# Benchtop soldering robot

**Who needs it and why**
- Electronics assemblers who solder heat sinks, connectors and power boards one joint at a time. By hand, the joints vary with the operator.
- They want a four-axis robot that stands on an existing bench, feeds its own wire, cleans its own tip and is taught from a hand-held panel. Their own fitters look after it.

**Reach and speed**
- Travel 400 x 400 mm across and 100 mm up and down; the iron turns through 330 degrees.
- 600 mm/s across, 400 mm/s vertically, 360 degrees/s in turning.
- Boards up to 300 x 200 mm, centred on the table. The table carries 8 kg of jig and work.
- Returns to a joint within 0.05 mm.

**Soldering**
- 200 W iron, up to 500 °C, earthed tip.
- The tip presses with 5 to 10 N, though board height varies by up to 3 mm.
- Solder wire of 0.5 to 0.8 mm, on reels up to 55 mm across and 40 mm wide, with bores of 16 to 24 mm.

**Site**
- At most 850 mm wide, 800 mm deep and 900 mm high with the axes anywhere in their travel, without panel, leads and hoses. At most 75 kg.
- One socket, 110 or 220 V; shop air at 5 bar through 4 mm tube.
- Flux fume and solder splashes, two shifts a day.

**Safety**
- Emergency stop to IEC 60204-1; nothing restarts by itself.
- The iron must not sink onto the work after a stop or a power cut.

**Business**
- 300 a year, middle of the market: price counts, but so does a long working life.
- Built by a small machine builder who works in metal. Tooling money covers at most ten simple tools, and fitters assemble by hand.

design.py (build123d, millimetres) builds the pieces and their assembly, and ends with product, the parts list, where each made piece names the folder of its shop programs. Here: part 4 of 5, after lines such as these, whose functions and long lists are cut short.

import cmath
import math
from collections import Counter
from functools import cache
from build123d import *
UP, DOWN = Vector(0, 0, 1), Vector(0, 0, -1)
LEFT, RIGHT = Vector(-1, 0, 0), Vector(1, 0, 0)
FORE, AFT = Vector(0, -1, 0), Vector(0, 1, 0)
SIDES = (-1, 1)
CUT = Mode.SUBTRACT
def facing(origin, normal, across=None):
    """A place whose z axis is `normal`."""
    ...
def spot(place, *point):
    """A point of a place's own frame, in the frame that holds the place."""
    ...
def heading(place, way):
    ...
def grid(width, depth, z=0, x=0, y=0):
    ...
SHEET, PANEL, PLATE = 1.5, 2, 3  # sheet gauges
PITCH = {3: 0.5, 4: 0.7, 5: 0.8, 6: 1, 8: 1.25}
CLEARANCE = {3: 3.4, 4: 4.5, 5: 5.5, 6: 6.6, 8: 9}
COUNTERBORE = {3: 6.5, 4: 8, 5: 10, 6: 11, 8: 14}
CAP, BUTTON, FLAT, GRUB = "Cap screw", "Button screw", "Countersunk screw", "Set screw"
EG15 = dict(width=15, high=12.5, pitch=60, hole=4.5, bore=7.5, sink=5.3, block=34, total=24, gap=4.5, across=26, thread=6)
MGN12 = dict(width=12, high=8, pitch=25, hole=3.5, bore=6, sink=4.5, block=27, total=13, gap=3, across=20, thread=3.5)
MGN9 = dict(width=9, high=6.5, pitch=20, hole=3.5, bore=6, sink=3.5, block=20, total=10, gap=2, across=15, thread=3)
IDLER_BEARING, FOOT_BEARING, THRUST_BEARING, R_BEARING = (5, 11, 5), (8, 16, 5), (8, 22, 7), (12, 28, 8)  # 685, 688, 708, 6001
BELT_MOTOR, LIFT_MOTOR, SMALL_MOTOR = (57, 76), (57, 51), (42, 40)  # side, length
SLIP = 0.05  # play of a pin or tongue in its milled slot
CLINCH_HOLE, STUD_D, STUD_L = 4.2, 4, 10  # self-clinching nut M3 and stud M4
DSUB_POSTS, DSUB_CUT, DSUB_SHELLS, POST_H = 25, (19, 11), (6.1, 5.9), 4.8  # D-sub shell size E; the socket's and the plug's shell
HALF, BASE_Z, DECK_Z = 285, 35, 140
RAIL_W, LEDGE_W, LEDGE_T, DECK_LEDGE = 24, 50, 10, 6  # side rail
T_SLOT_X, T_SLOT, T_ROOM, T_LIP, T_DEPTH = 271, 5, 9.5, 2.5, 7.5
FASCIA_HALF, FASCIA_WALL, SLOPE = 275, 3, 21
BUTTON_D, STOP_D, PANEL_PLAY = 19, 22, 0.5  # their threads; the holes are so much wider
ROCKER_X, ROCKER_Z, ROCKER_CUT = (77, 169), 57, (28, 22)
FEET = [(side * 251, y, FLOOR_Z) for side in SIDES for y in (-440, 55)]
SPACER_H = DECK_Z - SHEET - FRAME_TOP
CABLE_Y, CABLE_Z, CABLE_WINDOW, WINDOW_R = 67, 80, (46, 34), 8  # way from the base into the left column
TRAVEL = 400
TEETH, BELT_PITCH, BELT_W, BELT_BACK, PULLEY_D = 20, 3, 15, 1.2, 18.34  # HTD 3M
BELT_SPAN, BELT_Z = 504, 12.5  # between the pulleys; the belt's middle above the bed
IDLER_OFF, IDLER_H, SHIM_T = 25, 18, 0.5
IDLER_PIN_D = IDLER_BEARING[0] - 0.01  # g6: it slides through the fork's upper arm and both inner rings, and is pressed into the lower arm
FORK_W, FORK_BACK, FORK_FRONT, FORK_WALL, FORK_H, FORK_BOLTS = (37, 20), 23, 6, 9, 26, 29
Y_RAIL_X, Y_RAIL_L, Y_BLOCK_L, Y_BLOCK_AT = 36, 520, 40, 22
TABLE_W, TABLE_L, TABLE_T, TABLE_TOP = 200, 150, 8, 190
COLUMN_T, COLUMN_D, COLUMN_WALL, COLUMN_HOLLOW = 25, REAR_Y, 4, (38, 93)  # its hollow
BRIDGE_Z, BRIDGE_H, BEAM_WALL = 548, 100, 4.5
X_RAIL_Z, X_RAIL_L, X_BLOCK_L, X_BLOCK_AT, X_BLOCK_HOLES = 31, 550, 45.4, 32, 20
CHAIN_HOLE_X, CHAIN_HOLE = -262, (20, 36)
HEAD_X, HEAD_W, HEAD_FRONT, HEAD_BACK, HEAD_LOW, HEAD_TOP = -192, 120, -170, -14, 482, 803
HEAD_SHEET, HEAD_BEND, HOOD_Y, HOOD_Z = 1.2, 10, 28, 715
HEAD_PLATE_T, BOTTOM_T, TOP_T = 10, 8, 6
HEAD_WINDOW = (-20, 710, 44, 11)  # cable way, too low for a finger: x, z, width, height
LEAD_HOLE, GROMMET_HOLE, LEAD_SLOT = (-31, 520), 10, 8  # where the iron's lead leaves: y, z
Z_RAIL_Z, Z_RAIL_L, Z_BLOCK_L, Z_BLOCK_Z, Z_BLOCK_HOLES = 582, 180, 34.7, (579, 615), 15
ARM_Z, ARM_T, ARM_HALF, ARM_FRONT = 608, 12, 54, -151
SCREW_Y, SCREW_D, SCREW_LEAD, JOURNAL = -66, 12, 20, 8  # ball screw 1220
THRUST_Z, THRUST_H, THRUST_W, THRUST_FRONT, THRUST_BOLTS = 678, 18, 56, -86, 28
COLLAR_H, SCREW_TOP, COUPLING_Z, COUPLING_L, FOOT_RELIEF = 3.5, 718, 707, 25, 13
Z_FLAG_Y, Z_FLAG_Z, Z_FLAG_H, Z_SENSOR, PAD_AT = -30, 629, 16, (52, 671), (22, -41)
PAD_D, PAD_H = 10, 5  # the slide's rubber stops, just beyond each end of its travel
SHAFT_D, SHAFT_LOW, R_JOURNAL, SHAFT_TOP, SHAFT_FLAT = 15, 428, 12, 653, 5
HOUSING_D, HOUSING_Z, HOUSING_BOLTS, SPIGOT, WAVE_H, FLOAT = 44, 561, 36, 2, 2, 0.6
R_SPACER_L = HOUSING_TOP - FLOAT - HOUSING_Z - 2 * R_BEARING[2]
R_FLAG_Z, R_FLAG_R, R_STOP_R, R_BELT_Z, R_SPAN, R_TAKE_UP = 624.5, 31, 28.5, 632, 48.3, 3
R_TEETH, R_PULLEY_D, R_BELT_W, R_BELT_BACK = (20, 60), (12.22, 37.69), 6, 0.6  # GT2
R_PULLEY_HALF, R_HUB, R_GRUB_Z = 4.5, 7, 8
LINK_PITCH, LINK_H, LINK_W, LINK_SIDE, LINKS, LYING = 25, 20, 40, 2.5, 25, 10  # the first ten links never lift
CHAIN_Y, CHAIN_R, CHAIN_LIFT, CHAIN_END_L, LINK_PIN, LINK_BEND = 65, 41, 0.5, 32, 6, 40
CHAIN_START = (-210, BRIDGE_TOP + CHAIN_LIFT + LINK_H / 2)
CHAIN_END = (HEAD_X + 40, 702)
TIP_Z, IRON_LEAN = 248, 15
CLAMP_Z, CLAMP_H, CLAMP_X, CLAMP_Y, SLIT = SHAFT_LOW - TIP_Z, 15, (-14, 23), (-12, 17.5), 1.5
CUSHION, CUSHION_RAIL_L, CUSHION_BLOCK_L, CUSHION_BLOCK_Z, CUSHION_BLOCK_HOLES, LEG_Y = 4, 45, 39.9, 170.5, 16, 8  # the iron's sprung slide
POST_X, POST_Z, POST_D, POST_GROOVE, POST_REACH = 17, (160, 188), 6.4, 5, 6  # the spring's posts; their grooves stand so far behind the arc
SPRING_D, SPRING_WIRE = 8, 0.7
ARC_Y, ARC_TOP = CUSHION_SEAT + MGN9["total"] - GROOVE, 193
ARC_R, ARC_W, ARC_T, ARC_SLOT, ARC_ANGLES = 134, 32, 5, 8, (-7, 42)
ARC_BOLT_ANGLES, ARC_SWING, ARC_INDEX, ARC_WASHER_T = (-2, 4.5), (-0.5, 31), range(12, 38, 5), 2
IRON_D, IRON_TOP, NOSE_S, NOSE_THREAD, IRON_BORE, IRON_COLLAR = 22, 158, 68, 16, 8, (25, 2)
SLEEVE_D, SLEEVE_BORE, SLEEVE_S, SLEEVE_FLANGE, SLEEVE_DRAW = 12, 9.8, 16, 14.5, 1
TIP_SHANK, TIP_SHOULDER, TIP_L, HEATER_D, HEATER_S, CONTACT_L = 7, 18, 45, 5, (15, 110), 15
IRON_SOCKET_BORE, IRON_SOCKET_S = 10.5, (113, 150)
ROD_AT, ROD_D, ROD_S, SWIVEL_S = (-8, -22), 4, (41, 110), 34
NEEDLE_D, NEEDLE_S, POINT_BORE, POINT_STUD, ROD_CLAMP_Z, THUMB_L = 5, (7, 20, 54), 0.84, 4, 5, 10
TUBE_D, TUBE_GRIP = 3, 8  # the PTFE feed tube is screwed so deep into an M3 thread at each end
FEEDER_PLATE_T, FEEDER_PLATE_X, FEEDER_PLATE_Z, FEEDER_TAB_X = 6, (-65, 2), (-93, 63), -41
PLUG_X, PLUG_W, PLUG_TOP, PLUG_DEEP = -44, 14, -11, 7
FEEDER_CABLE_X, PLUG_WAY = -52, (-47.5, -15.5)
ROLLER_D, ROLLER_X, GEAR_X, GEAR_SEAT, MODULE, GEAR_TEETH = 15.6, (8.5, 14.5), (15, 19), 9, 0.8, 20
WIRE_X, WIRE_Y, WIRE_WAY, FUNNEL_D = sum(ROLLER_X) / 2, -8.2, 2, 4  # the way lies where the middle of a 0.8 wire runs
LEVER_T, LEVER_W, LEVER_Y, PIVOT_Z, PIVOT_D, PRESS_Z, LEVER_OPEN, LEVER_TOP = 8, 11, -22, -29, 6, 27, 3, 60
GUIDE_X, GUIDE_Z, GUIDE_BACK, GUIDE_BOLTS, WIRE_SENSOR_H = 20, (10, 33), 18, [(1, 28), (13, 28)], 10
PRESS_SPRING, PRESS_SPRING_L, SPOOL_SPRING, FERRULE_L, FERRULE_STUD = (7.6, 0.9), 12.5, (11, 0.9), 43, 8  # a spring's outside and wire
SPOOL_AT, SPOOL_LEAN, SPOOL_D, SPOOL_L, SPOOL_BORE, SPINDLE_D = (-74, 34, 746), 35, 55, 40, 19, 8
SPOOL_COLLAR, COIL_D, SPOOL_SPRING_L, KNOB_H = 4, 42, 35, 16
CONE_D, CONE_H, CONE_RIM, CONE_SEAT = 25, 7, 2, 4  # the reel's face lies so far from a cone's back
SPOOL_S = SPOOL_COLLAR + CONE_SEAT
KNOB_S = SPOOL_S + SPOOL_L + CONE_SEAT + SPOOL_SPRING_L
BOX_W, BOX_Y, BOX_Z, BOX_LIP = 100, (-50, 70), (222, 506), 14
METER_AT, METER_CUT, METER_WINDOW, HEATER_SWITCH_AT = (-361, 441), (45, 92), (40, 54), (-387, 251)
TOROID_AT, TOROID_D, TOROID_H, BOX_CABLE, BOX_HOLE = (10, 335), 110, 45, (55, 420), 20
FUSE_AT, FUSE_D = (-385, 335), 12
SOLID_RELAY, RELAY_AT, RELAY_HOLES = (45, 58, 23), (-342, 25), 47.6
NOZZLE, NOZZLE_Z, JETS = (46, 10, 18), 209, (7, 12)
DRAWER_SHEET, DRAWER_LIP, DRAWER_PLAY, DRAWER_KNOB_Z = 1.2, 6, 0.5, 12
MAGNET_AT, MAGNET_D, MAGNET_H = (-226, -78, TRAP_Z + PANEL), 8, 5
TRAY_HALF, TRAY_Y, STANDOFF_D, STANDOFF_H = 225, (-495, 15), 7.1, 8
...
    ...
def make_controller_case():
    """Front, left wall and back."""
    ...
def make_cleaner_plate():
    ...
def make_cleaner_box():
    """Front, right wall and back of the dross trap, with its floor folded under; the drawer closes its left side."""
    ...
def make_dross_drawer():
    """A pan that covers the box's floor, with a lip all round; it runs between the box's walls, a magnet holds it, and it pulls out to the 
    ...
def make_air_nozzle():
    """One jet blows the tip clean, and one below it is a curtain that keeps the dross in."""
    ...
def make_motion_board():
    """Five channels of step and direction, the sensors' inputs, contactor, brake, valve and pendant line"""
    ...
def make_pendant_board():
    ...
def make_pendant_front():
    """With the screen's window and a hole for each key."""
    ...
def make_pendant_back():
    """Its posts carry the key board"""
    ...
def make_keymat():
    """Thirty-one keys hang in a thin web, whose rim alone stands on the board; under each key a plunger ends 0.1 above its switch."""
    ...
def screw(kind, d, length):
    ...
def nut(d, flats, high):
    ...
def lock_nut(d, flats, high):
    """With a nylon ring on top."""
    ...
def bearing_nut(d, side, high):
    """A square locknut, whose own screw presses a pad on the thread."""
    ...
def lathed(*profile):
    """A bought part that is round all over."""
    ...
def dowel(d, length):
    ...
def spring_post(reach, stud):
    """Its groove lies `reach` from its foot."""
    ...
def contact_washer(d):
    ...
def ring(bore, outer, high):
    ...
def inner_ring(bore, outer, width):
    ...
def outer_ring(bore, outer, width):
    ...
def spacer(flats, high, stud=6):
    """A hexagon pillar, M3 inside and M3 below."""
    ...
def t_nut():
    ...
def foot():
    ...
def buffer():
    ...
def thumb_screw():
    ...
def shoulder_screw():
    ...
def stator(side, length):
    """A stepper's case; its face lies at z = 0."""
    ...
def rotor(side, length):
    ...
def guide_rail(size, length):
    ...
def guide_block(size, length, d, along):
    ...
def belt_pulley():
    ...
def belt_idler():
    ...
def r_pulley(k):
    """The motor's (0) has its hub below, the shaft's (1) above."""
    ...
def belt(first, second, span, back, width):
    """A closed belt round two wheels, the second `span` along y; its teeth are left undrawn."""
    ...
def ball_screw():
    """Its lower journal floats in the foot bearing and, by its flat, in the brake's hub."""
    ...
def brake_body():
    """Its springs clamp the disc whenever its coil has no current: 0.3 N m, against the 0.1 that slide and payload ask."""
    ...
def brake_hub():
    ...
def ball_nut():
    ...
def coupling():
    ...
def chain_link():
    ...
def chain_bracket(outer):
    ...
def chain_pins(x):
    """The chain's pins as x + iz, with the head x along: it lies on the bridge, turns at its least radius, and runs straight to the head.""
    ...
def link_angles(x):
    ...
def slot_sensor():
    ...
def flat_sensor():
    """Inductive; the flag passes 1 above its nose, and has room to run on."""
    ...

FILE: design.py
def wire_sensor(side):
    """The wire runs through it: above the rollers it reports the wire's end, and its mouth is a trumpet that turns the wire in from the reel; below them it reports a jam."""
    with BuildPart() as sensor:
        block((-8, 4.5), (-5, 10), (0, side * WIRE_SENSOR_H))
        block((-8, 4.5), (10, 20), (0, side * PLATE))
        holes(WIRE_WAY, [(0, 0, 0)], UP * side, WIRE_SENSOR_H)
        holes(3.2, [(-3.5, 15, 0)], UP * side, PLATE)
        if side > 0:
            fillet(sensor.edges().filter_by(GeomType.CIRCLE).sort_by(Axis.Z)[-1], 3)
        else:
            cones(FUNNEL_D, [(0, 0, 0)], DOWN, (FUNNEL_D - WIRE_WAY) / 2)
            holes(6, [(0, 0, -WIRE_SENSOR_H)], UP, FERRULE_STUD + 0.6)
    return sensor.part


def feeder_socket():
    with BuildPart() as socket:
        block(about(PLUG_W - 2), (-SHEET, 0), (-5, 6))
        block(about(PLUG_W - 2), (-PLUG_DEEP - 2, 0), (6, 28))
        holes(3.2, [(0, 0, 0)], FORE, SHEET)
    return socket.part


def eared(size, span, d=3):
    """A unit that stands on two ears."""
    width, length, high = size
    block(about(width), about(length), (0, DRIVER_EAR))
    block(about(width), about(span - 8), (0, high))
    holes(CLEARANCE[d], [(0, y, 0) for y in about(span)], UP, DRIVER_EAR)


def driver(size, span):
    width, length, high = size
    with BuildPart() as case:
        eared(size, span)
        block((-width / 2, 9 - width / 2), about(length - 36), (high - 9, high), CUT)  # its plug-in terminals
        for x in range(0, width // 2 - 4, 6):  # its fins
            block((x, x + 3), about(length), (high - 6, high), CUT)
    return case.part


def boxed(size, span, d=3):
    with BuildPart() as case:
        eared(size, span, d)
    return case.part


def earth_bar():
    """Six terminals, one for each earth lead."""
    width, _, high = EARTH_BAR
    with BuildPart() as bar:
        eared(EARTH_BAR, EARTH_BAR_HOLES)
        holes(3.2, [(-width / 2, y, high / 2) for y in EARTH_WAYS], RIGHT, width)
        rounds(5.5, [(0, y, high) for y in EARTH_WAYS], UP, 2.5)
    return bar.part


def supply(size, d, threads):
    width, length, high = size
    with BuildPart() as case:
        block(about(width), about(length), (0, high))
        block(about(width - 14), (-length / 2, 14 - length / 2), (TERMINAL_Z, high), CUT)  # its screw terminals
        holes(d, threads, UP, SUPPLY_THREAD)
    return case.part


def junction():
    with BuildPart() as strip_body:
        block(about(70), about(16), (0, PLATE))
        block(about(54), about(16), (0, 16))
        holes(3.4, [(x, 0, 0) for x in about(62)], UP, PLATE)
    return strip_body.part


def inlet():
    with BuildPart() as socket:
        with BuildSketch():
            RectangleRounded(INLET_HOLES + 8, INLET_CUT[1] + 3, 4)
        extrude(amount=PLATE)
        with BuildSketch():
            RectangleRounded(INLET_CUT[0] - 0.4, INLET_CUT[1] - 0.4, 2)
        extrude(amount=-40)
        with BuildSketch(Plane.XY.offset(PLATE)):
            outline(mirrored([(12.2, -4), (12.2, 7), (7, 12.5)]))  # IEC 60320 C14
        extrude(amount=-16, mode=CUT)
        holes(3.4, [(x, 0, 0) for x in about(INLET_HOLES)], UP, PLATE)
    return socket.part


def fan():
    with BuildPart() as housing:
        with BuildSketch():
            RectangleRounded(FAN, FAN, 4)
            Circle(FAN / 2 - 1.5, mode=CUT)
            Circle(13)
            for angle in (30, 90, 150):
                Rectangle(FAN - 2, 4, rotation=angle)
        extrude(amount=FAN_T)
        holes(3.4, grid(FAN_HOLES, FAN_HOLES), UP, FAN_T)
    return housing.part


def earth_lug():
    with BuildPart() as lug:
        with BuildSketch():
            Circle(4.5)
            Rectangle(4, LUG_L, align=(Align.CENTER, Align.MIN))
            Circle(2.15, mode=CUT)
        extrude(amount=LUG_T)
        block(about(4), (9, LUG_L), (0, 4))
    return lug.part


def push_button():
    return lathed((0, -30), (16, -30), (16, -16), (BUTTON_D, -16), (BUTTON_D, 0), (22, 0), (22, 1), (19, 2.5), (15, 2.5), (15, 1.5), (14, 1.5), (14, 3), (0, 3.4))


def stop_body():
    return lathed((0, -44), (20, -44), (20, -16), (STOP_D, -16), (STOP_D, 1), (28, 1), (28, 9), (0, 9))


def stop_mushroom():
    return lathed((0, 9), (20, 9), (20, 14), (33, 16), (35, 18), (35, 23), (32, 26.5), (22, 29), (0, 30))


def panel_body(bezel, cut, radius, depth, wall):
    """A snap-in unit: its bezel, and a body with two barbs behind the wall."""
    with Locations((0, 0, 0)):
        Box(*bezel, align=(Align.CENTER, Align.CENTER, Align.MIN))
    face = Face.make_rect(cut[0] - 0.2, cut[1] - 0.2)
    extrude(face.fillet_2d(radius, face.vertices()), depth, dir=DOWN)
    for side in SIDES:
        barb = [(cut[0] / 2 - 0.2, -wall), (cut[0] / 2 + 0.5, -wall), (cut[0] / 2 - 0.2, -wall - 6)]
        extrude(Face(Wire.make_polygon([(side * x, -5, z) for x, z in barb])), 10, dir=AFT)
        block((side * (cut[0] / 2 - 2.2), side * (cut[0] / 2 - 1.1)), about(10), (-depth, -1), CUT)


def rocker_housing(wall):
    with BuildPart() as housing:
        panel_body((ROCKER_CUT[0] + 3, ROCKER_CUT[1] + 3, 2), ROCKER_CUT, 2.2, 22, wall)
    return housing.part


@cache
def rocker():
    with BuildPart() as key:
        with BuildSketch(Plane.XZ):
            outline([(-11, 2), (11, 2), (11, 6.5), (0, 3.5), (-11, 3)])
        extrude(amount=8.5, both=True)
    return key.part


def meter():
    """1/8 DIN, 48 x 96: a display over four keys."""
    with BuildPart() as case:
        panel_body((48, 96, 7), METER_CUT, 1, 80, SHEET)
        pocket(Pos(0, 16, 7), METER_WINDOW, 1, 1)
        rounds(7, [(x, -34, 7) for x in (-15, -5, 5, 15)], UP, 1)
    return case.part


def pane(size, thick):
    with BuildPart() as glass:
        with BuildSketch():
            RectangleRounded(*size, 1)
        extrude(amount=thick)
    return glass.part


def toroid():
    return lathed((CLEARANCE[6], 0), (TOROID_D - 12, 0), (TOROID_D, 6), (TOROID_D, TOROID_H - 6), (TOROID_D - 12, TOROID_H), (COUNTERBORE[6], TOROID_H), (COUNTERBORE[6], TOROID_H - 8), (CLEARANCE[6], TOROID_H - 8))


def fuse_holder():
    return lathed((0, -26), (FUSE_D - 1, -26), (FUSE_D - 1, -9), (FUSE_D, -9), (FUSE_D, 0), (15, 0), (15, 2), (11, 2), (11, 4), (0, 4))


def grommet(bore, hole, wall):
    """It lies in a wall whose outer face is z = 0."""
    lip = hole + 3
    return lathed((bore, -wall - 1.5), (lip, -wall - 1.5), (lip, -wall), (hole, -wall), (hole, 0), (lip, 0), (lip - 2, 1.5), (bore, 1.5))


def liner():
    """A rounded rectangular sleeve with a lip at each end: it lines the cables' way through the left rail and the column's wall."""
    (width, high), length, wall = CABLE_WINDOW, RAIL_W + COLUMN_WALL, 1.5
    with BuildPart() as sleeve:
        for lip, start, deep in ((1, -wall, wall), (0, 0, length), (1, length, wall)):
            with BuildSketch(Plane.XY.offset(start)):
                RectangleRounded(width + 2 * lip, high + 2 * lip, WINDOW_R + lip)
                RectangleRounded(width - 2 * wall, high - 2 * wall, WINDOW_R - wall, mode=CUT)
            extrude(amount=deep)
    return sleeve.part


def dsub_shell(grow, low, top, mode=Mode.ADD):
    """The keyed shell of a nine-pin D-sub."""
    corners = [(8.2 + grow, 4 + grow), (-8.2 - grow, 4 + grow), (-6.8 - grow, -4 - grow), (6.8 + grow, -4 - grow)]
    face = Face(Wire.make_polygon([(x, y, low) for x, y in corners]))
    extrude(face.fillet_2d(2 + grow, face.vertices()), top - low, dir=UP, mode=mode)


def dsub_socket():
    with BuildPart() as socket:
        block(about(31), about(12.5), (-4.5, 0))
        block(about(18), about(9), (-10, 0))
        dsub_shell(0, 0, DSUB_SHELLS[0])
        holes(3, [(x, 0, 0) for x in about(DSUB_POSTS)], DOWN, 4.5)
    return socket.part


def dsub_plug():
    with BuildPart() as plug:
        with BuildSketch(Plane.XZ):
            outline(mirrored([(16.5, 0, 1), (16.5, PLUG_WING, 1), (9, PLUG_WING, 0.8), (8.5, PLUG_L - 5, 3), (4.5, PLUG_L, 0.5)]))
        extrude(amount=7.5, both=True)
        dsub_shell(0.6, -DSUB_SHELLS[1], 0)
        dsub_shell(0.05, -DSUB_SHELLS[1], 0, CUT)
        holes(3.2, [(x, 0, 0) for x in about(DSUB_POSTS)], UP, PLUG_WING)
    return plug.part


def plug_screw():
    return lathed((0, -PLUG_WING - 3), (3, -PLUG_WING - 3), (3, 0), (6, 0), (6, 12), (5, 13), (0, 13))


def lead_tail():
    """The end of the pendant's lead."""
    with BuildPart() as tail:
        turned([(0, 0), (LEAD_D + 2, 0), (LEAD_D, 8), (LEAD_D, TAIL_L), (0, TAIL_L)])
        with Locations((0, 0, TAIL_L)):
            Sphere(LEAD_D / 2)
        rounds(LEAD_D - 0.1, [(0, 0, TAIL_L)], heading(SOCKETS[1].inverse(), FORE), TAIL_LYING)
    return tail.part


def gland():
    with BuildPart() as body:
        turned([(5, -8), (12, -8), (12, 5.5), (16.7, 5.5), (16.7, 16), (12, 22), (5, 22)])
        hexagon(15, (0, 3.5))
        holes(5, [(0, 0, 0)], UP, 3.5)
    return body.part


def tip():
    """The cartridge's copper nose, 1.6 across at its end, plated with iron and tinned; heater and thermocouple are brazed into it."""
    collar = SLEEVE_BORE - 0.2
    return lathed((0, 0), (1.6, 0), (TIP_SHANK, 14), (TIP_SHANK, TIP_SHOULDER), (collar, TIP_SHOULDER), (collar, TIP_L), (HEATER_D, TIP_L), (HEATER_D, HEATER_S[0]), (0, HEATER_S[0]))


def heater():
    """The cartridge's stem: its collar stops on the handle's nose, and its end plugs into the socket. With the sleeve off it pulls out, tip and all."""
    (start, end), collar, plug = HEATER_S, SLEEVE_BORE - 0.2, IRON_BORE - 0.1
    return lathed((0, start), (HEATER_D, start), (HEATER_D, NOSE_S - 2), (collar, NOSE_S - 2), (collar, NOSE_S), (plug, NOSE_S), (plug, end), (HEATER_D, end), (HEATER_D, end + CONTACT_L), (0, end + CONTACT_L))

def iron_socket():
    (low, top), outer, floor = IRON_SOCKET_S, IRON_SOCKET_BORE - 0.1, HEATER_S[1] + CONTACT_L + 1
    return lathed((HEATER_D + SLIP, low), (outer, low), (outer, top), (0, top), (0, floor), (HEATER_D + SLIP, floor))


def needle_point():
    """Gauge 18, for 0.6 wire; it is changed with the wire, and a cone leads into its bore."""
    point, foot, _ = NEEDLE_S
    end = foot + POINT_STUD
    return lathed((POINT_BORE, point), (1.3, point), (1.3, point + 6), (NEEDLE_D, foot - 3), (NEEDLE_D, foot), (TUBE_D, foot), (TUBE_D, end), (TUBE_D - PITCH[TUBE_D], end), (POINT_BORE, foot))


def air_fitting(d, stud, flats):
    """A push-in fitting for 4 mm tube, on a thread."""
    with BuildPart() as fitting:
        hexagon(flats, (0, 5))
        turned([(0, -stud), (d, -stud), (d, 0), (7.6, 0), (7.6, 12), (0, 12)])
        holes(2.5, [(0, 0, 0)], DOWN, stud)
        holes(2.5, [(0, 0, 0)], UP, 12)
        holes(4.1, [(0, 0, 12)], DOWN, 8)
    return fitting.part


def regulator():
    """Behind the panel's inner face; its knob stands outside."""
    return lathed((0, -44), (30, -44), (30, 0), (18, 0), (18, 9), (15, 9), (15, 24), (0, 24))


def spool():
    rim, hub, mouth = 2.5, 24, CONE_D - 2 * (CONE_SEAT - CONE_RIM)
    ease = (mouth - SPOOL_BORE) / 2
    return lathed((SPOOL_BORE, ease), (mouth, 0), (SPOOL_D, 0), (SPOOL_D, rim), (hub, rim), (hub, SPOOL_L - rim), (SPOOL_D, SPOOL_L - rim), (SPOOL_D, SPOOL_L), (mouth, SPOOL_L), (SPOOL_BORE, SPOOL_L - ease))


# ================================================================ the product
def each(name, last, first=1):
    return [f"{name}-{k}" for k in range(first, last + 1)]


def one(*names):
    return [f"{name}-1" for name in names]


def put(names, way=UP, travel=60):
    return {"put": names, "from": list(way), "travel": travel}


def in_place(how, names):
    return {"put": names, "in_place": how}


def drive(screws, part=slice(None)):
    return put(screws.names[part], screws.out, screws.length + screws.sink + 5)


def bond(screws):
    return put(screws.washers, screws.out, screws.sink + 5)


def press(pins):
    return put(pins.names, pins.way, pins.length)


def built(name, way, travel, *steps):
    """A group that is put together on the bench, and then put in."""
    return [{"group": name, "steps": [inner for step in steps for inner in (step if isinstance(step, list) else [step])]}, put([f"@{name}"], way, travel)]


def bearing(size, k=1):
    return [f"Inner ring {size}-{k}", f"Outer ring {size}-{k}"]


def thread(male, d, start, end, pitch=None):
    start, end = [(0, 0, point) if isinstance(point, (int, float)) else point for point in (start, end)]
    return {"male": male, "d": d, "pitch": pitch or PITCH[d], "from": list(start), "to": list(end)}


def tappings(d, points, way, depth):
    return [thread(False, d, point, Vector(point) + way * depth) for point in points]


def made(material, finish, *names):
    return {name: {"folder": name.lower().replace(" ", "_"), "material": material, "finish": finish, **({"threads": THREADS[name]} if name in THREADS else {})} for name in names}


def bought(name, material, finish, grams=None, threads=None):
    words = {"bought": name, "material": material, "finish": finish, "grams": grams, "threads": threads}
    return {word: value for word, value in words.items() if value}


def hinge(name, on, moves, place, axis=UP, **words):
    return {"name": name, "type": "hinge", "on": on, "moves": moves, "at": list(place.position), "axis": list(heading(place, axis)), **words}


def slide(name, on, moves, place, axis, limits):
    return {"name": name, "type": "slide", "on": on, "moves": moves, "at": list(place.position), "axis": list(axis), "range": list(limits)}


def laid(d, *corners, body="frame", frame=Pos()):
    """Points along straight runs, with a bend at each corner."""
    points = [spot(frame, *corner) for corner in corners]
    ways = [(b - a).normalized() for a, b in zip(points, points[1:])]
    through = [(points[0], ways[0])]
    for corner, a, b in zip(points[1:], ways, ways[1:]):
        setback = CABLE_BEND * d * math.tan(math.radians(a.get_angle(b)) / 2)
        through += [(corner - a * setback, a), (corner + b * setback, b)]
    return [[body, list(point), list(way)] for point, way in [*through, (points[-1], ways[-1])]]


def hung(body, place, way=UP):
    return [[body, list(place.position), list(heading(place, way))]]


def free(body, *points):
    """Points of a free curve, each given with its direction."""
    return [[body, list(point), list(Vector(way).normalized())] for point, way in points]


def cable(d, *stretches, finish="black rubber"):
    return {"d": d, "finish": finish, "through": [point for stretch in stretches for point in stretch]}


def lead(d, *corners, finish="black rubber", **words):
    return cable(d, laid(d, *corners, **words), finish=finish)


def pair(d, *corners, **words):
    """A red and a black core, side by side."""
    return [lead(d, *[Vector(corner) + RIGHT * (side * 3) for corner in corners], finish=finish, **words) for side, finish in zip(SIDES, (RED, "black plastic"))]


def link_body(k):
    return f"link {k + 1}" if k >= LYING else "frame"


def trunk(d, lane, *start):
    """A cable from `start` up the left column, through the beam's end and the chain, to the head's terminal strip."""
    y, strip_x = CHAIN_Y + lane, HEAD_X - 14 - lane
    up = laid(d, *start, (RISER_X, y, BRIDGE_Z), (CHAIN_HOLE_X, y, BRIDGE_Z), (CHAIN_HOLE_X, y, CHAIN_START[1]), (CHAIN_START[0] - 20, y, CHAIN_START[1]))
    chain = [hung(link_body(k), LINK_PLACES[k] * Pos(LINK_PITCH / 2, lane, 0), RIGHT)[0] for k in range(LYING - 1, LINKS - 1)]
    down = laid(d, (CHAIN_END[0] - 5, y, CHAIN_END[1]), (strip_x, y, CHAIN_END[1]), (strip_x, -4, CHAIN_END[1]), (strip_x, -4, JUNCTION_LOW), body="head")
    return cable(d, up, chain, down)


def into_head(d, x, y, *corners):
    """From the terminal strip through the head plate's window as far as y, and on."""
    return laid(d, (x, -6, JUNCTION_LOW), (x, -6, HEAD_WINDOW[1]), (x, y, HEAD_WINDOW[1]), *corners, body="head", frame=HEAD)


def to_column(lane):
    return [(-HALF + 70, CHAIN_Y + lane, RISER_Z), (RISER_X, CHAIN_Y + lane, RISER_Z)]


def on(point, back, z=None):
    """So far behind a point, and at another height."""
    return point[0], point[1] + back, z or point[2]


def arch(d, start, end, z, finish):
    return lead(d, start, on(start, 0, z), on(end, 0, z), end, finish=finish)


def board_plug(name):
    return tuple(spot(MOTION_BOARD, *BOARD_PLUGS[name], BOARD_T))


def earth_way(k, side):
    """The left (-1) or right (1) mouth of one of the earth bar's terminals."""
    return EARTH_BAR_AT[0] + side * EARTH_BAR[0] / 2, EARTH_BAR_AT[1] + EARTH_WAYS[k], BAR_Z


def earth_lead(*corners):
    """A name among the corners is the lug of an earth point."""
    points = [spot(EARTHS[point], 0, LUG_L, LOCK_WASHER_T + 2) if isinstance(point, str) else point for point in corners]
    return lead(3, *points, finish="#9ab82a plastic")


def chain_bends(x):
    angles = link_angles(x)
    return [after - before for before, after in zip(angles[LYING - 1:], angles[LYING:])]


def head_at(x):
    """X, with the bend that it gives each link."""
    return {"X": x, **{link_body(k): bend - rest for k, bend, rest in zip(range(LYING, LINKS), chain_bends(x), REST_BENDS)}}


def traverse(start, end, seconds, **others):
    """X in short steps, which the chain follows; the others go from their first to their second value."""
    count = math.ceil(abs(end - start) / (LINK_PITCH / 4))
    steps = [(k + 1) / count for k in range(count)]
    return [{"move": {**head_at(start + (end - start) * t), **{name: a + (b - a) * t for name, (a, b) in others.items()}}, "seconds": seconds / count, "steady": True} for t in steps]


def solder(turn, fed):
    """The tip lands, the cushion gives by half its travel, the wire is fed, and the iron lifts."""
    landed = TABLE_TOP + 0.3 - TIP_Z
    return [{"move": {"Z": landed, "R": turn}, "seconds": 0.4}, {"move": {"Z": landed - CUSHION / 2, "cushion": CUSHION / 2}, "seconds": 0.1, "steady": True},
            {"move": {"feed": fed, "spool": fed * ROLLER_D / COIL_D}, "seconds": 0.3}, {"move": {"Z": landed, "cushion": 0}, "seconds": 0.1, "steady": True}, {"move": {"Z": -20}, "seconds": 0.2}]


JUNCTION_LOW = JUNCTION.position.Z - 8
TERMINALS = [(x + 4.5 - size[0] / 2, y, TRAY_TOP + size[2] - 9) for size, places in ((DRIVER, DRIVER_AT), (SMALL_DRIVER, SMALL_DRIVER_AT)) for x, y in places]
EARTH_Z, EARTH_X = TRAY_TOP + LOCK_WASHER_T + 2, [spot(EARTHS[name], 0, 0, LOCK_WASHER_T + 2).X for name in ("chassis", "case")]
RELAY_TOP = BOX_Z[0] + SHEET + SOLID_RELAY[2]
BAR_Z = TRAY_TOP + EARTH_BAR[2] / 2
CONTACTOR_FRONT, CONTACTOR_REAR = about(STOP_RELAY_HOLES - 8, STOP_RELAY_AT[1])
CONTACTOR_LEFT = STOP_RELAY_AT[0] - STOP_RELAY[0] / 2
X_RANGE = (-TRAVEL / 2 - HEAD_X, TRAVEL / 2 - HEAD_X)
LINK_PLACES = [Pos(pin.real, CHAIN_Y, pin.imag) * Rot(0, -angle, 0) for pin, angle in zip(chain_pins(0), link_angles(0))]
REST_BENDS = chain_bends(0)
IDLER_SEATS = [bed * Pos(0, 0, z) for bed in BEDS for z in (BELT_Z - IDLER_H / 2, BELT_Z + IDLER_H / 2 - IDLER_BEARING[2])]
THRUST_SEATS = [THRUST_CAP * Pos(0, 0, -k * THRUST_BEARING[2]) for k in (2, 1)]
R_SEATS = [HOUSING * Pos(0, 0, z) for z in (0, R_BEARING[2] + R_SPACER_L)]
FOOT_SEAT = Z_AXIS * Pos(0, 0, HEAD_LOW + BOTTOM_T - FOOT_BEARING[2])
R_BELT = R_AXIS * Pos(0, 0, R_BELT_Z)
SUPPLY_36_THREADS, SUPPLY_24_THREADS = grid(*SUPPLY_36_HOLES), [(0, y, 0) for y in about(SUPPLY_24_HOLES)]
PLUGS = [socket * Pos(0, 0, POST_H) for socket in SOCKETS[:2]]
TAIL_END = spot(PLUGS[1], 0, 0, PLUG_L + TAIL_L) + FORE * TAIL_LYING
NOZZLE_FITTING = NOZZLE_AT * facing((0, -NOZZLE[1] / 2, 0), DOWN, RIGHT)
STOP_POST_REACH = ARC_Y + ARC_T + POST_REACH - CLAMP_Y[1]
SPRING_FOOT = TIP * Pos(POST_X, ARC_Y + ARC_T + POST_REACH, POST_Z[0] - (POST_GROOVE + SPRING_WIRE) / 2)
SPOOL_TOP = SPOOL_S + SPOOL_L
CONES = [SPINDLE * Pos(0, 0, SPOOL_COLLAR), SPINDLE * facing((0, 0, SPOOL_TOP + CONE_SEAT), DOWN)]
STUD_NUTS = [*[EARTHS[name] * Pos(0, 0, LOCK_WASHER_T + LUG_T) for name in EARTH_STUDS], *[stud * Pos(0, 0, SHEET + DRIVER_EAR) for stud in RELAY_STUDS]]
CLINCH_NUTS = [*CASE_SCREWS.nuts(SHEET), *NOZZLE_SCREWS.nuts(PANEL), *CHAIN_SCREWS[1].nuts(PANEL)]
THREADS = {  # of made pieces that screw together, or are threaded on the lathe
    "R shaft": [thread(True, R_JOURNAL, SHAFT_TOP - SHAFT_LOW, SHAFT_TOP - SHAFT_LOW - 11, 1)],
    "Iron body": [thread(True, NOSE_THREAD, 0, 8, 1), thread(False, 12, IRON_TOP - NOSE_S, IRON_TOP - NOSE_S - 10, 1.5)],
    "Sleeve nut": [thread(False, NOSE_THREAD, 14, 4.8, 1)],
    "Lever pivot": [thread(True, 4, -6, -1.3)],
    "Feeder body": tappings(4, [(0, LEVER_Y, PIVOT_Z)], LEFT, 7.5),
    "Pressure screw": [thread(True, 4, -6, 4)],
    "Inlet guide": tappings(4, inside(GUIDES[1], PRESS.position), AFT, 9),
    "Ferrule": [thread(True, 6, -FERRULE_STUD, -1.6)],
    "Spool spindle": [thread(True, 6, -11, -2), thread(True, 6, KNOB_S + KNOB_H, KNOB_S + 2)],
    "Spool knob": [thread(False, 6, 0, KNOB_H)],
}
WHITE, BLACK, BLUE, RED, GREY, AIR = "#e4e4e6 paint", "#18181a plastic", "#1c2f7a plastic", "#b02020 plastic", "#8a8d92 plastic", "#3a78c8 plastic"
ALU, STEEL, STAINLESS, SHEET_STEEL = "aluminium 6061-T6", "steel C45", "stainless steel 303", "steel DC01"
MADE = {
    **made("aluminium 6063-T6", WHITE, "Left side rail", "Right side rail", "Fascia", "Y cover", "Left column", "Right column", "Beam"),
    **made(ALU, WHITE, "Left fascia cap", "Right fascia cap", "Saddle", "Y carriage", "Cover block", "Head top", "Head bottom"),
    **made(ALU, "aluminium", "Frame plate", "End block", "Table", "Idler fork", "Belt jaw", "Belt bar", "X carriage", "Head plate", "Z slide", "Z arm", "Thrust block", "Z motor plate",
           "R housing", "Shaft clamp", "Arc bracket", "Arc slide", "Iron holder", "Needle swivel", "Feeder bracket", "Feeder plate", "Feeder body", "Pinch lever", "Inlet guide",
           "Outlet guide", "Brake washer", "Cleaner plate"),
    **made("aluminium 5052-H32", WHITE, "End plate", "Column cap", "Hatch", "Feeder front"),
    **made("structural steel S355", "zinc steel", "Spool arm"),
    **made(SHEET_STEEL, WHITE, "Deck", "Floor", "Rear panel", "Motor lid", "Bridge cover", "Head cover", "Hood", "Controller chassis", "Controller case"),
    **made(SHEET_STEEL, "zinc steel", "Tray", "Home flag", "Z flag", "R flag", "Chain shelf", "Thrust cap"),
    **made(SHEET_STEEL, "#1a1a1a paint", "Cleaner box", "Dross drawer"),
    **made(STAINLESS, "stainless steel", "Screw collar", "Inner spacer", "Top spacer", "R shaft", "Iron body", "Iron sleeve", "Sleeve nut", "Needle rod", "Needle eye", "Needle",
           "Lever pivot", "Pressure screw", "Ferrule", "Spool spindle", "Spool knob"),
    **made(STEEL, "steel", "Drive roller", "Pinch roller"),
    **made("brass C360", "brass", "Feed gear", "Air nozzle"),
    **made("spring steel", "steel", "Cushion spring", "Pressure spring", "Spool spring"),
    **made("ABS", "#2b3a4a plastic", "Pendant front", "Pendant back"),
    **made("silicone", "#a9d3e6 plastic", "Keymat"),
    **made("FR4", "green", "Motion board", "Pendant board"),
}

if __name__ == "__main__":
    deck, end_block, end_plate, fork, jaw, bar, flag = make_deck(), make_end_block(), make_end_plate(), make_idler_fork(), make_belt_jaw(), make_belt_bar(), make_home_flag()
    column_cap, cover_block, gear = make_column_cap(), make_cover_block(), make_feed_gear()
    y_rail, y_block = guide_rail(EG15, Y_RAIL_L), guide_block(EG15, Y_BLOCK_L, 4, 0)
    x_rail, x_block = guide_rail(MGN12, X_RAIL_L), guide_block(MGN12, X_BLOCK_L, 3, X_BLOCK_HOLES)
    z_rail, z_block = guide_rail(MGN12, Z_RAIL_L), guide_block(MGN12, Z_BLOCK_L, 3, Z_BLOCK_HOLES)
    pulley, idler, long_belt, link = belt_pulley(), belt_idler(), belt(PULLEY_D, PULLEY_D, BELT_SPAN, BELT_BACK, BELT_W), chain_link()
    large_driver, small_driver, bulkhead, slot_nut = driver(DRIVER, DRIVER_HOLES), driver(SMALL_DRIVER, SMALL_DRIVER_HOLES), air_fitting(8, 12, 11), t_nut()
    housing, socket, plug = rocker_housing(FASCIA_WALL), dsub_socket(), dsub_plug()
    cone, knob = make_brake_washer(), lathed((3, 0), (7, 0), (7, 6), (12, 8), (12, 12), (10, 13), (0, 13), (0, 7), (3, 7))
    lug, stud = earth_lug(), lathed((0, 0), (STUD_D, 0), (STUD_D, STUD_L - 0.5), (STUD_D - 1, STUD_L), (0, STUD_L))
    clinch_nut = lathed((3, -0.9), (CLINCH_HOLE, -0.9), (CLINCH_HOLE, 0), (6.3, 0), (6.3, 1.5), (3, 1.5))
    pad = lathed((0, -PAD_H), (PAD_D - 1.6, -PAD_H), (PAD_D, 0), (0, 0))
    tapping = lathed((0, -9.5), (1, -9.5), (2.9, -7.2), (2.9, 0), (5.5, 0), (5.5, 1.4), (3.6, 2.4), (0, 2.4))
    assembly = Compound(children=[
        SIDE_RAIL[-1] * make_left_side_rail(),  # Left side rail-1
        SIDE_RAIL[1] * make_right_side_rail(),  # Right side rail-1
        FRAME * make_frame_plate(),  # Frame plate-1
        FASCIA * make_fascia(),  # Fascia-1
        FASCIA_CAP[-1] * make_left_fascia_cap(),  # Left fascia cap-1
        FASCIA_CAP[1] * make_right_fascia_cap(),  # Right fascia cap-1
        *[DECK * Rot(0, turn, 0) * deck for turn in (0, 180)],  # Deck
        *[Pos(point) * spacer(5.5, SPACER_H) for point in DECK_SPACERS],  # Deck spacer
        FLOOR * make_floor(),  # Floor-1
        *[Pos(point) * foot() for point in FEET],  # Foot
        *[Pos(point) * ring(4, STANDOFF_D, STANDOFF_H) for point in STANDOFFS],  # Standoff
        TRAY * make_tray(),  # Tray-1
        Pos(*SUPPLY_36_AT, TRAY_TOP) * supply(SUPPLY_36, 4, SUPPLY_36_THREADS),  # Motor supply-1
        Pos(*SUPPLY_24_AT, TRAY_TOP) * supply(SUPPLY_24, 3, SUPPLY_24_THREADS),  # Logic supply-1
        *[Pos(*at, TRAY_TOP) * large_driver for at in DRIVER_AT],  # Large driver
        *[Pos(*at, TRAY_TOP) * small_driver for at in SMALL_DRIVER_AT],  # Small driver
        Pos(*STOP_RELAY_AT, TRAY_TOP) * boxed(STOP_RELAY, STOP_RELAY_HOLES),  # Stop relay-1
        Pos(*VALVE_AT, TRAY_TOP) * boxed(VALVE, VALVE_HOLES),  # Air valve-1
        Pos(*EARTH_BAR_AT, TRAY_TOP) * earth_bar(),  # Earth bar-1
        *[place * stud for place in (*EARTH_STUDS.values(), *RELAY_STUDS)],  # Stud
        *[place * ring(4.3, 8, LOCK_WASHER_T) for place in EARTHS.values()],  # Lock washer

        *[place * contact_washer(3) for place in Screws.washer_places(3)],  # Contact washer M3
        *[place * contact_washer(4) for place in Screws.washer_places(4)],  # Contact washer M4
        *[place * contact_washer(6) for place in Screws.washer_places(6)],  # Contact washer M6
        *[place * contact_washer(8) for place in Screws.washer_places(8)],  # Contact washer M8
        *[place * Pos(0, 0, LOCK_WASHER_T) * lug for place in EARTHS.values()],  # Earth lug
        *[place * lock_nut(4, 7, 3.2) for place in STUD_NUTS],  # Stud nut
        *[place * clinch_nut for place in CLINCH_NUTS],  # Clinch nut
        *[place * nut(3, 5.5, 2.4) for place in INLET_SCREWS.nuts() + FAN_SCREWS.nuts()],  # Panel nut
        *[Pos(point) * spacer(5.5, BOARD_UP) for point in BOARD_SPACERS],  # Board spacer
        MOTION_BOARD * make_motion_board(),  # Motion board-1
        REAR_PANEL * make_rear_panel(),  # Rear panel-1
        INLET * inlet(),  # Mains inlet-1
        FAN_AT * fan(),  # Fan-1
        REGULATOR * Pos(0, 0, -PANEL) * regulator(),  # Regulator-1
        REGULATOR * nut(18, 22, 4),  # Regulator nut-1
        *[place * bulkhead for place in BULKHEADS],  # Bulkhead
        *[place * Pos(0, 0, -PANEL - 4) * nut(8, 13, 4) for place in BULKHEADS],  # Bulkhead nut
        *[place * push_button() for place in BUTTONS],  # Button
        *[place * Pos(0, 0, -FASCIA_WALL - 3) * nut(BUTTON_D, 22, 3) for place in BUTTONS],  # Button nut
        STOP * ring(STOP_D + 0.3, 41, 1),  # Stop ring-1
        STOP * stop_body(),  # Stop switch-1
        STOP * stop_mushroom(),  # Stop mushroom-1
        STOP * Pos(0, 0, -FASCIA_WALL - 5) * nut(STOP_D, 26, 5),  # Stop nut-1
        *[place * housing for place in ROCKERS],  # Switch housing
        ROCKERS[0] * rocker(),  # Green rocker-1
        ROCKERS[1] * rocker(),  # Red rocker-1
        *[place * Pos(0, 0, -wall) * socket for place, wall in zip(SOCKETS, SOCKET_WALLS)],  # Socket
        *[place * Pos(x, 0, 0) * spacer(4.7, POST_H) for place in SOCKETS for x in about(DSUB_POSTS)],  # Jack post
        *[place * plug for place in PLUGS],  # Plug
        *[place * Pos(x, 0, PLUG_WING) * plug_screw() for place in PLUGS for x in about(DSUB_POSTS)],  # Plug screw
        *[place * stator(*BELT_MOTOR) for place in BELT_MOTORS],  # Belt stator
        *[place * rotor(*BELT_MOTOR) for place in BELT_MOTORS],  # Belt rotor
        *[bed * Pos(0, BELT_SPAN, BELT_Z) * pulley for bed in BEDS],  # Pulley
        *[bed * Pos(0, 0, BELT_Z) * long_belt for bed in BEDS],  # Belt
        *[bed * fork for bed in BEDS],  # Idler fork
        *[bed * dowel(IDLER_PIN_D, FORK_H) for bed in BEDS],  # Idler pin
        *[bed * Pos(0, 0, BELT_Z) * idler for bed in BEDS],  # Idler
        *[place * inner_ring(*IDLER_BEARING) for place in IDLER_SEATS],  # Inner ring 685
        *[place * outer_ring(*IDLER_BEARING) for place in IDLER_SEATS],  # Outer ring 685
        *[bed * Pos(0, 0, z - SHIM_T / 2) * ring(5.1, 6.8, SHIM_T) for bed in BEDS for z in about(IDLER_H + SHIM_T, BELT_Z)],  # Shim
        *[place * jaw for place in CARRIAGES],  # Belt jaw
        *[place * bar for place in CARRIAGES],  # Belt bar
        *[place * flag for place in FLAGS],  # Home flag
        SENSORS[0] * flat_sensor(),  # Y sensor-1
        *[place * slot_sensor() for place in SENSORS[1:]],  # Home sensor
        *[place * buffer() for place in BUFFERS],  # Buffer
        *[place * y_rail for place in Y_RAILS],  # Y rail
        *[place * y_block for place in Y_BLOCKS],  # Y block
        *[place * end_block for place in END_BLOCKS],  # End block
        *[place * end_plate for place in END_PLATES],  # End plate
        Y_COVER * make_y_cover(),  # Y cover-1
        Y_CARRIAGE * make_y_carriage(),  # Y carriage-1
        SADDLE * make_saddle(),  # Saddle-1
        TABLE * make_table(),  # Table-1
        *[place * dowel(*DOWEL_SIZES["Dowel"]) for place in Dowels.places("Dowel")],  # Dowel
        *[place * dowel(*DOWEL_SIZES[FRAME_DOWEL]) for place in Dowels.places(FRAME_DOWEL)],  # Frame dowel
        COLUMN[-1] * make_left_column(),  # Left column-1
        COLUMN[1] * make_right_column(),  # Right column-1
        LINER * liner(),  # Liner-1
        *[place * column_cap for place in COLUMN_CAPS],  # Column cap
        HATCH_AT * make_hatch(),  # Hatch-1
        BEAM * make_beam(),  # Beam-1
        MOTOR_LID * make_motor_lid(),  # Motor lid-1
        BEAM * make_bridge_cover(),  # Bridge cover-1
        *[place * cover_block for place in COVER_BLOCKS],  # Cover block
        *[place * x_rail for place in X_RAILS],  # X rail
        *[place * x_block for place in X_BLOCKS],  # X block
        X_CARRIAGE * make_x_carriage(),  # X carriage-1
        CHAIN_ENDS[0] * chain_bracket(False),  # Fixed chain end-1
        *[place * link for place in LINK_PLACES],  # Chain link
        CHAIN_ENDS[1] * chain_bracket(True),  # Moving chain end-1
        SHELF * make_chain_shelf(),  # Chain shelf-1
        HEAD_PLATE * make_head_plate(),  # Head plate-1
        HEAD_BOTTOM * make_head_bottom(),  # Head bottom-1
        HEAD_LID * make_head_top(),  # Head top-1
        HEAD_BOTTOM * make_head_cover(),  # Head cover-1
        HOOD * make_hood(),  # Hood-1
        GROMMET * grommet(4, GROMMET_HOLE, HEAD_SHEET),  # Grommet-1
        JUNCTION * junction(),  # Terminal strip-1
        Z_RAIL * z_rail,  # Z rail-1
        *[place * z_block for place in Z_BLOCKS],  # Z block
        SLIDE * make_z_slide(),  # Z slide-1
        ARM * make_z_arm(),  # Z arm-1
        Z_FLAG * make_z_flag(),  # Z flag-1
        *[HEAD * facing((*PAD_AT, z), way) * pad for z, way in ((HEAD_LOW + BOTTOM_T, DOWN), (THRUST_Z, UP))],  # Pad
        THRUST * make_thrust_block(),  # Thrust block-1
        THRUST_CAP * make_thrust_cap(),  # Thrust cap-1
        *[place * inner_ring(*THRUST_BEARING) for place in THRUST_SEATS],  # Inner ring 708
        *[place * outer_ring(*THRUST_BEARING) for place in THRUST_SEATS],  # Outer ring 708
        FOOT_SEAT * inner_ring(*FOOT_BEARING),  # Inner ring 688-1
        FOOT_SEAT * outer_ring(*FOOT_BEARING),  # Outer ring 688-1
        Z_AXIS * ball_screw(),  # Ball screw-1
        ARM * Pos(0, 0, ARM_T) * ball_nut(),  # Ball nut-1
        THRUST_CAP * make_screw_collar(),  # Screw collar-1
        THRUST_CAP * Pos(0, 0, COLLAR_H) * bearing_nut(JOURNAL, 14, 6.5),  # Screw locknut-1
        Z_AXIS * Pos(0, 0, COUPLING_Z) * coupling(),  # Coupling-1
        MOTOR_PLATE * make_z_motor_plate(),  # Z motor plate-1
        Z_MOTOR * stator(*LIFT_MOTOR),  # Z stator-1
        Z_MOTOR * rotor(*LIFT_MOTOR),  # Z rotor-1
        BRAKE * brake_body(),  # Brake body-1
        BRAKE * brake_hub(),  # Brake hub-1
        HOUSING * make_r_housing(),  # R housing-1
        *[place * inner_ring(*R_BEARING) for place in R_SEATS],  # Inner ring 6001
        *[place * outer_ring(*R_BEARING) for place in R_SEATS],  # Outer ring 6001
        R_SEATS[1] * Pos(0, 0, -WAVE_H) * ring(22, R_BEARING[1] - 0.2, WAVE_H),  # Wave spring-1
        R_SEATS[0] * Pos(0, 0, R_BEARING[2]) * make_inner_spacer(),  # Inner spacer-1
        R_SEATS[1] * Pos(0, 0, R_BEARING[2]) * make_top_spacer(),  # Top spacer-1
        R_AXIS * Pos(0, 0, SHAFT_LOW) * make_r_shaft(),  # R shaft-1
        R_AXIS * Pos(0, 0, R_FLAG_Z) * make_r_flag(),  # R flag-1
        R_AXIS * Pos(-R_STOP_R, 0, R_FLAG_Z + PLATE + 0.5 - 16) * dowel(DOWEL_D, 16),  # Stop pin-1
        R_BELT * r_pulley(1),  # Large pulley-1
        R_BELT * Pos(0, 0, R_PULLEY_HALF + R_HUB) * bearing_nut(R_JOURNAL, 19, 8),  # Shaft locknut-1
        R_BELT * Pos(R_SPAN, 0, 0) * r_pulley(0),  # Small pulley-1
        R_BELT * Rot(0, 0, -90) * belt(R_PULLEY_D[1], R_PULLEY_D[0], R_SPAN, R_BELT_BACK, R_BELT_W),  # R belt-1
        *[place * stator(*SMALL_MOTOR) for place in (R_MOTOR, FEED_MOTOR)],  # Small stator
        *[place * rotor(*SMALL_MOTOR) for place in (R_MOTOR, FEED_MOTOR)],  # Small rotor
        SHAFT_CLAMP * make_shaft_clamp(),  # Shaft clamp-1
        CUSHION_RAIL * guide_rail(MGN9, CUSHION_RAIL_L),  # Cushion rail-1
        CUSHION_BLOCK * guide_block(MGN9, CUSHION_BLOCK_L, 3, CUSHION_BLOCK_HOLES),  # Cushion block-1
        STOP_POST * spring_post(STOP_POST_REACH, 7),  # Stop post-1
        SPRING_POST * spring_post(POST_REACH, ARC_T),  # Spring post-1
        SPRING_FOOT * make_cushion_spring(),  # Cushion spring-1
        ARC * make_arc_bracket(),  # Arc bracket-1
        TIP * make_arc_slide(),  # Arc slide-1

        *[facing(point, FORE) * ring(5.3, 15, ARC_WASHER_T) for point in ARC_SLIDE_SCREWS.points],  # Washer
        HOLDER * make_iron_holder(),  # Iron holder-1
        IRON * Pos(0, 0, NOSE_S) * make_iron_body(),  # Iron body-1
        IRON * Pos(0, 0, IRON_TOP) * gland(),  # Gland-1
        IRON * heater(),  # Heater-1
        IRON * tip(),  # Tip-1
        IRON * iron_socket(),  # Iron socket-1
        IRON * Pos(0, 0, SLEEVE_S) * make_iron_sleeve(),  # Iron sleeve-1
        IRON * Pos(0, 0, NOSE_S - SLEEVE_DRAW - 5) * make_sleeve_nut(),  # Sleeve nut-1
        IRON * Pos(*ROD_AT, ROD_S[0]) * make_needle_rod(),  # Needle rod-1
        SWIVEL * make_needle_swivel(),  # Needle swivel-1
        EYE * make_needle_eye(),  # Needle eye-1
        NEEDLE * Pos(0, 0, NEEDLE_S[1]) * make_needle(),  # Needle-1
        NEEDLE * needle_point(),  # Needle point-1
        *[place * thumb_screw() for place in THUMB_SCREWS],  # Thumb screw
        FEEDER_BRACKET * make_feeder_bracket(),  # Feeder bracket-1
        FEEDER_BRACKET * facing((FEEDER_CABLE_X, FEEDER_PLATE_T, 0), AFT) * grommet(5, 8, FEEDER_PLATE_T),  # Feeder grommet-1
        FEEDER_PLATE * make_feeder_plate(),  # Feeder plate-1
        FEEDER * make_feeder_body(),  # Feeder body-1
        FEEDER_FRONT * make_feeder_front(),  # Feeder front-1
        Pos(PLUG_SCREW.points[0] + AFT * SHEET) * feeder_socket(),  # Feeder socket-1
        DRIVE_AXIS * make_drive_roller(),  # Drive roller-1
        PINCH_AXIS * make_pinch_roller(),  # Pinch roller-1
        *[place * Pos(0, 0, GEAR_X[0]) * gear for place in (DRIVE_AXIS, PINCH_AXIS * Rot(0, 0, 180 / GEAR_TEETH))],  # Feed gear
        PINCH_AXIS * Pos(0, 0, LEVER_T) * shoulder_screw(),  # Roller axle-1
        LEVER * make_pinch_lever(),  # Pinch lever-1
        PIVOT * make_lever_pivot(),  # Lever pivot-1
        PRESS * make_pressure_screw(),  # Pressure screw-1
        PRESS * Pos(0, 0, LEVER_W) * make_pressure_spring(),  # Pressure spring-1
        GUIDES[1] * make_inlet_guide(),  # Inlet guide-1
        GUIDES[-1] * make_outlet_guide(),  # Outlet guide-1
        WIRE_SENSORS[1] * wire_sensor(1),  # Wire sensor-1
        WIRE_SENSORS[-1] * wire_sensor(-1),  # Jam sensor-1
        FERRULE * make_ferrule(),  # Ferrule-1
        SPOOL_ARM * make_spool_arm(),  # Spool arm-1
        SPINDLE * make_spool_spindle(),  # Spool spindle-1
        SPINDLE * facing((0, 0, -PLATE), DOWN) * lock_nut(6, 10, 5.2),  # Spindle nut-1
        SPINDLE * Pos(0, 0, SPOOL_S) * spool(),  # Spool-1
        SPINDLE * Pos(0, 0, SPOOL_S + 2.5) * ring(24, COIL_D, SPOOL_L - 5),  # Solder coil-1
        *[place * cone for place in CONES],  # Brake washer
        SPINDLE * Pos(0, 0, SPOOL_TOP + CONE_SEAT) * make_spool_spring(),  # Spool spring-1
        SPINDLE * Pos(0, 0, KNOB_S) * make_spool_knob(),  # Spool knob-1
        BOX * make_controller_chassis(),  # Controller chassis-1
        BOX * make_controller_case(),  # Controller case-1
        METER * meter(),  # Temperature controller-1
        METER * Pos(0, 16, 6) * pane(METER_WINDOW, 0.8),  # Controller window-1
        HEATER_SWITCH * rocker_housing(SHEET),  # Heater switch housing-1
        HEATER_SWITCH * rocker(),  # Red rocker-2
        TOROID * toroid(),  # Transformer-1
        HEATER_RELAY * boxed(SOLID_RELAY, RELAY_HOLES, STUD_D),  # Heater relay-1
        FUSE * fuse_holder(),  # Fuse holder-1
        FUSE * Pos(0, 0, -SHEET - 3) * nut(FUSE_D, 14, 3),  # Fuse nut-1
        BOX_GROMMET * grommet(16, BOX_HOLE, SHEET),  # Controller grommet-1
        CLEANER * make_cleaner_plate(),  # Cleaner plate-1
        *[Pos(point.X, point.Y, DECK_Z - T_LIP) * slot_nut for point in CLEANER_SCREWS.points],  # Slot nut
        TRAP * make_cleaner_box(),  # Cleaner box-1
        facing(MAGNET_AT, DOWN) * lathed((0, 0), (MAGNET_D, 0), (MAGNET_D, MAGNET_H), (0, MAGNET_H)),  # Magnet-1
        DRAWER * make_dross_drawer(),  # Dross drawer-1
        facing(KNOB_SCREW.points[0] + LEFT * DRAWER_SHEET, LEFT) * knob,  # Drawer knob-1
        NOZZLE_AT * make_air_nozzle(),  # Air nozzle-1
        NOZZLE_FITTING * air_fitting(5, 4, 8),  # Nozzle fitting-1
        PENDANT * make_pendant_front(),  # Pendant front-1
        PENDANT * make_pendant_back(),  # Pendant back-1
        PENDANT * Pos(0, SCREEN_Y, FRONT_H - SHELL - DISPLAY[2]) * pane(DISPLAY[:2], DISPLAY[2]),  # Display-1
        PENDANT * Pos(0, 0, KEYPAD_Z) * make_keymat(),  # Keymat-1
        PENDANT * Pos(0, KEYPAD_Y, KEYPAD_Z - BOARD_T) * make_pendant_board(),  # Pendant board-1
        *[PENDANT * facing((x, y, -SHELL), DOWN) * tapping for x, y in SHELL_BOSSES],  # Shell screw
        PLUGS[1] * Pos(0, 0, PLUG_L) * lead_tail(),  # Lead tail-1
        *[place * screw(BUTTON, 3, 5) for place in Screws.places(BUTTON, 3, 5)],  # Button screw M3x5
        *[place * screw(BUTTON, 3, 6) for place in Screws.places(BUTTON, 3, 6)],  # Button screw M3x6
        *[place * screw(BUTTON, 3, 8) for place in Screws.places(BUTTON, 3, 8)],  # Button screw M3x8
        *[place * screw(BUTTON, 3, 10) for place in Screws.places(BUTTON, 3, 10)],  # Button screw M3x10
        *[place * screw(BUTTON, 3, 20) for place in Screws.places(BUTTON, 3, 20)],  # Button screw M3x20
        *[place * screw(BUTTON, 4, 6) for place in Screws.places(BUTTON, 4, 6)],  # Button screw M4x6
        *[place * screw(BUTTON, 4, 8) for place in Screws.places(BUTTON, 4, 8)],  # Button screw M4x8
        *[place * screw(BUTTON, 4, 10) for place in Screws.places(BUTTON, 4, 10)],  # Button screw M4x10
        *[place * screw(BUTTON, 4, 16) for place in Screws.places(BUTTON, 4, 16)],  # Button screw M4x16
        *[place * screw(BUTTON, 4, 20) for place in Screws.places(BUTTON, 4, 20)],  # Button screw M4x20
        *[place * screw(BUTTON, 5, 12) for place in Screws.places(BUTTON, 5, 12)],  # Button screw M5x12
        *[place * screw(CAP, 3, 6) for place in Screws.places(CAP, 3, 6)],  # Cap screw M3x6
        *[place * screw(CAP, 3, 8) for place in Screws.places(CAP, 3, 8)],  # Cap screw M3x8
        *[place * screw(CAP, 3, 10) for place in Screws.places(CAP, 3, 10)],  # Cap screw M3x10
        *[place * screw(CAP, 3, 16) for place in Screws.places(CAP, 3, 16)],  # Cap screw M3x16
        *[place * screw(CAP, 3, 20) for place in Screws.places(CAP, 3, 20)],  # Cap screw M3x20
        *[place * screw(CAP, 4, 10) for place in Screws.places(CAP, 4, 10)],  # Cap screw M4x10
        *[place * screw(CAP, 4, 12) for place in Screws.places(CAP, 4, 12)],  # Cap screw M4x12
        *[place * screw(CAP, 4, 16) for place in Screws.places(CAP, 4, 16)],  # Cap screw M4x16
        *[place * screw(CAP, 4, 20) for place in Screws.places(CAP, 4, 20)],  # Cap screw M4x20
        *[place * screw(CAP, 4, 25) for place in Screws.places(CAP, 4, 25)],  # Cap screw M4x25
        *[place * screw(CAP, 5, 12) for place in Screws.places(CAP, 5, 12)],  # Cap screw M5x12
        *[place * screw(CAP, 5, 16) for place in Screws.places(CAP, 5, 16)],  # Cap screw M5x16
        *[place * screw(CAP, 5, 20) for place in Screws.places(CAP, 5, 20)],  # Cap screw M5x20
        *[place * screw(CAP, 5, 25) for place in Screws.places(CAP, 5, 25)],  # Cap screw M5x25
        *[place * screw(CAP, 6, 20) for place in Screws.places(CAP, 6, 20)],  # Cap screw M6x20
        *[place * screw(CAP, 6, 50) for place in Screws.places(CAP, 6, 50)],  # Cap screw M6x50
        *[place * screw(CAP, 8, 30) for place in Screws.places(CAP, 8, 30)],  # Cap screw M8x30
        *[place * screw(FLAT, 3, 6) for place in Screws.places(FLAT, 3, 6)],  # Countersunk screw M3x6
        *[place * screw(FLAT, 3, 8) for place in Screws.places(FLAT, 3, 8)],  # Countersunk screw M3x8
        *[place * screw(FLAT, 3, 10) for place in Screws.places(FLAT, 3, 10)],  # Countersunk screw M3x10
        *[place * screw(FLAT, 4, 12) for place in Screws.places(FLAT, 4, 12)],  # Countersunk screw M4x12
        *[place * screw(FLAT, 4, 16) for place in Screws.places(FLAT, 4, 16)],  # Countersunk screw M4x16
        *[place * screw(FLAT, 4, 20) for place in Screws.places(FLAT, 4, 20)],  # Countersunk screw M4x20
        *[place * screw(GRUB, 3, 4) for place in Screws.places(GRUB, 3, 4)],  # Set screw M3x4
        *[place * screw(GRUB, 3, 5) for place in Screws.places(GRUB, 3, 5)],  # Set screw M3x5
        *[place * screw(GRUB, 4, 5) for place in Screws.places(GRUB, 4, 5)],  # Set screw M4x5
        *[place * screw(GRUB, 4, 6) for place in Screws.places(GRUB, 4, 6)],  # Set screw M4x6
    ])

    MOTORS = {"Belt": ("stepper motor 57 x 76, 2 N m, 3 A, 8 mm shaft for a side load of 130 N at 20 mm", 990, 60), "Z": ("stepper motor 57 x 51, 1 N m, 2.8 A", 610, 40), "Small": ("stepper motor 42 x 40, 0.4 N m, 1.5 A", 255, 25)}
    GUIDES_BOUGHT = {"Y": (f"linear guide EG15, {Y_RAIL_L} long, short blocks", 4, EG15, 0), "X": (f"linear guide MGN12H, {X_RAIL_L} long", 3, MGN12, X_BLOCK_HOLES),
                     "Z": (f"linear guide MGN12C, {Z_RAIL_L} long", 3, MGN12, Z_BLOCK_HOLES), "Cushion": (f"linear guide MGN9H, {CUSHION_RAIL_L} long, without seals", 3, MGN9, CUSHION_BLOCK_HOLES)}
    CHAIN, ROCKER, BALL_SCREW = "drag chain 15 x 30, pitch 25, with end brackets", "rocker switch KCD4, two poles, 250 V 16 A, lit", "ball screw 1220, 233 long, ends machined, with flanged nut"
    STOP_BUTTON, REEL, PID = "emergency stop button 22 mm, two NC contacts", "reel of solder wire 0.6, 250 g, 55 x 40, bore 19", "PID temperature controller 48 x 96, type K input, with alarm cut-out"
    PENDANT_LEAD, Z_BRAKE = "pendant lead, D-sub 9 at both ends", "spring-applied power-off brake 36 x 20, 24 V 5 W, 0.3 N m, hub bore 8 with flat"
    CARTRIDGE = "soldering cartridge 48 V 200 W, earthed, copper tip plated with 300 um of iron and tinned, heater and type K thermocouple brazed into the tip"

    def idler_steps(k):
        seats = (2 * k + 1, 2 * k + 2)
        wheel = built(f"idler {k}", AFT if k == 0 else RIGHT, 40, put([f"Idler-{k + 1}"]), *[put(bearing(685, n), heading(BEDS[k], UP * side), 20) for n, side in zip(seats, SIDES)],
                      *[put([f"Shim-{n}"], heading(BEDS[k], UP * side), 10) for n, side in zip(seats, SIDES)])
        group, _ = built(f"fork {k}", UP, 0, put([f"Idler fork-{k + 1}"]), wheel, put([f"Idler pin-{k + 1}"], heading(BEDS[k], UP), 40), drive(TENSION_SCREWS[k]))
        way_in = {"put": [f"@fork {k}"], "path": [list(heading(BEDS[k], AFT) * 10), list(heading(BEDS[k], UP) * 60)]}
        return [group, way_in, in_place("threaded", [f"Belt-{k + 1}"])]

    def motor_steps(k):
        way = heading(BEDS[k], UP)
        return [*built(f"motor {k}", -way, 130, put([f"Belt stator-{k + 1}", f"Belt rotor-{k + 1}"]), put([f"Pulley-{k + 1}"], way, 40), drive(PULLEY_SCREWS[k])), drive(BELT_MOTOR_SCREWS[k])]

    def carriage_steps(k, name):
        way = heading(BEDS[k], UP)
        return built(name, way, 60, put(one(name)), put([f"Belt jaw-{k + 1}", f"Belt bar-{k + 1}"], -way, 30), drive(JAW_SCREWS[k]), put([f"Home flag-{k + 1}"], UP, 20), drive(FLAG_SCREWS[k]))
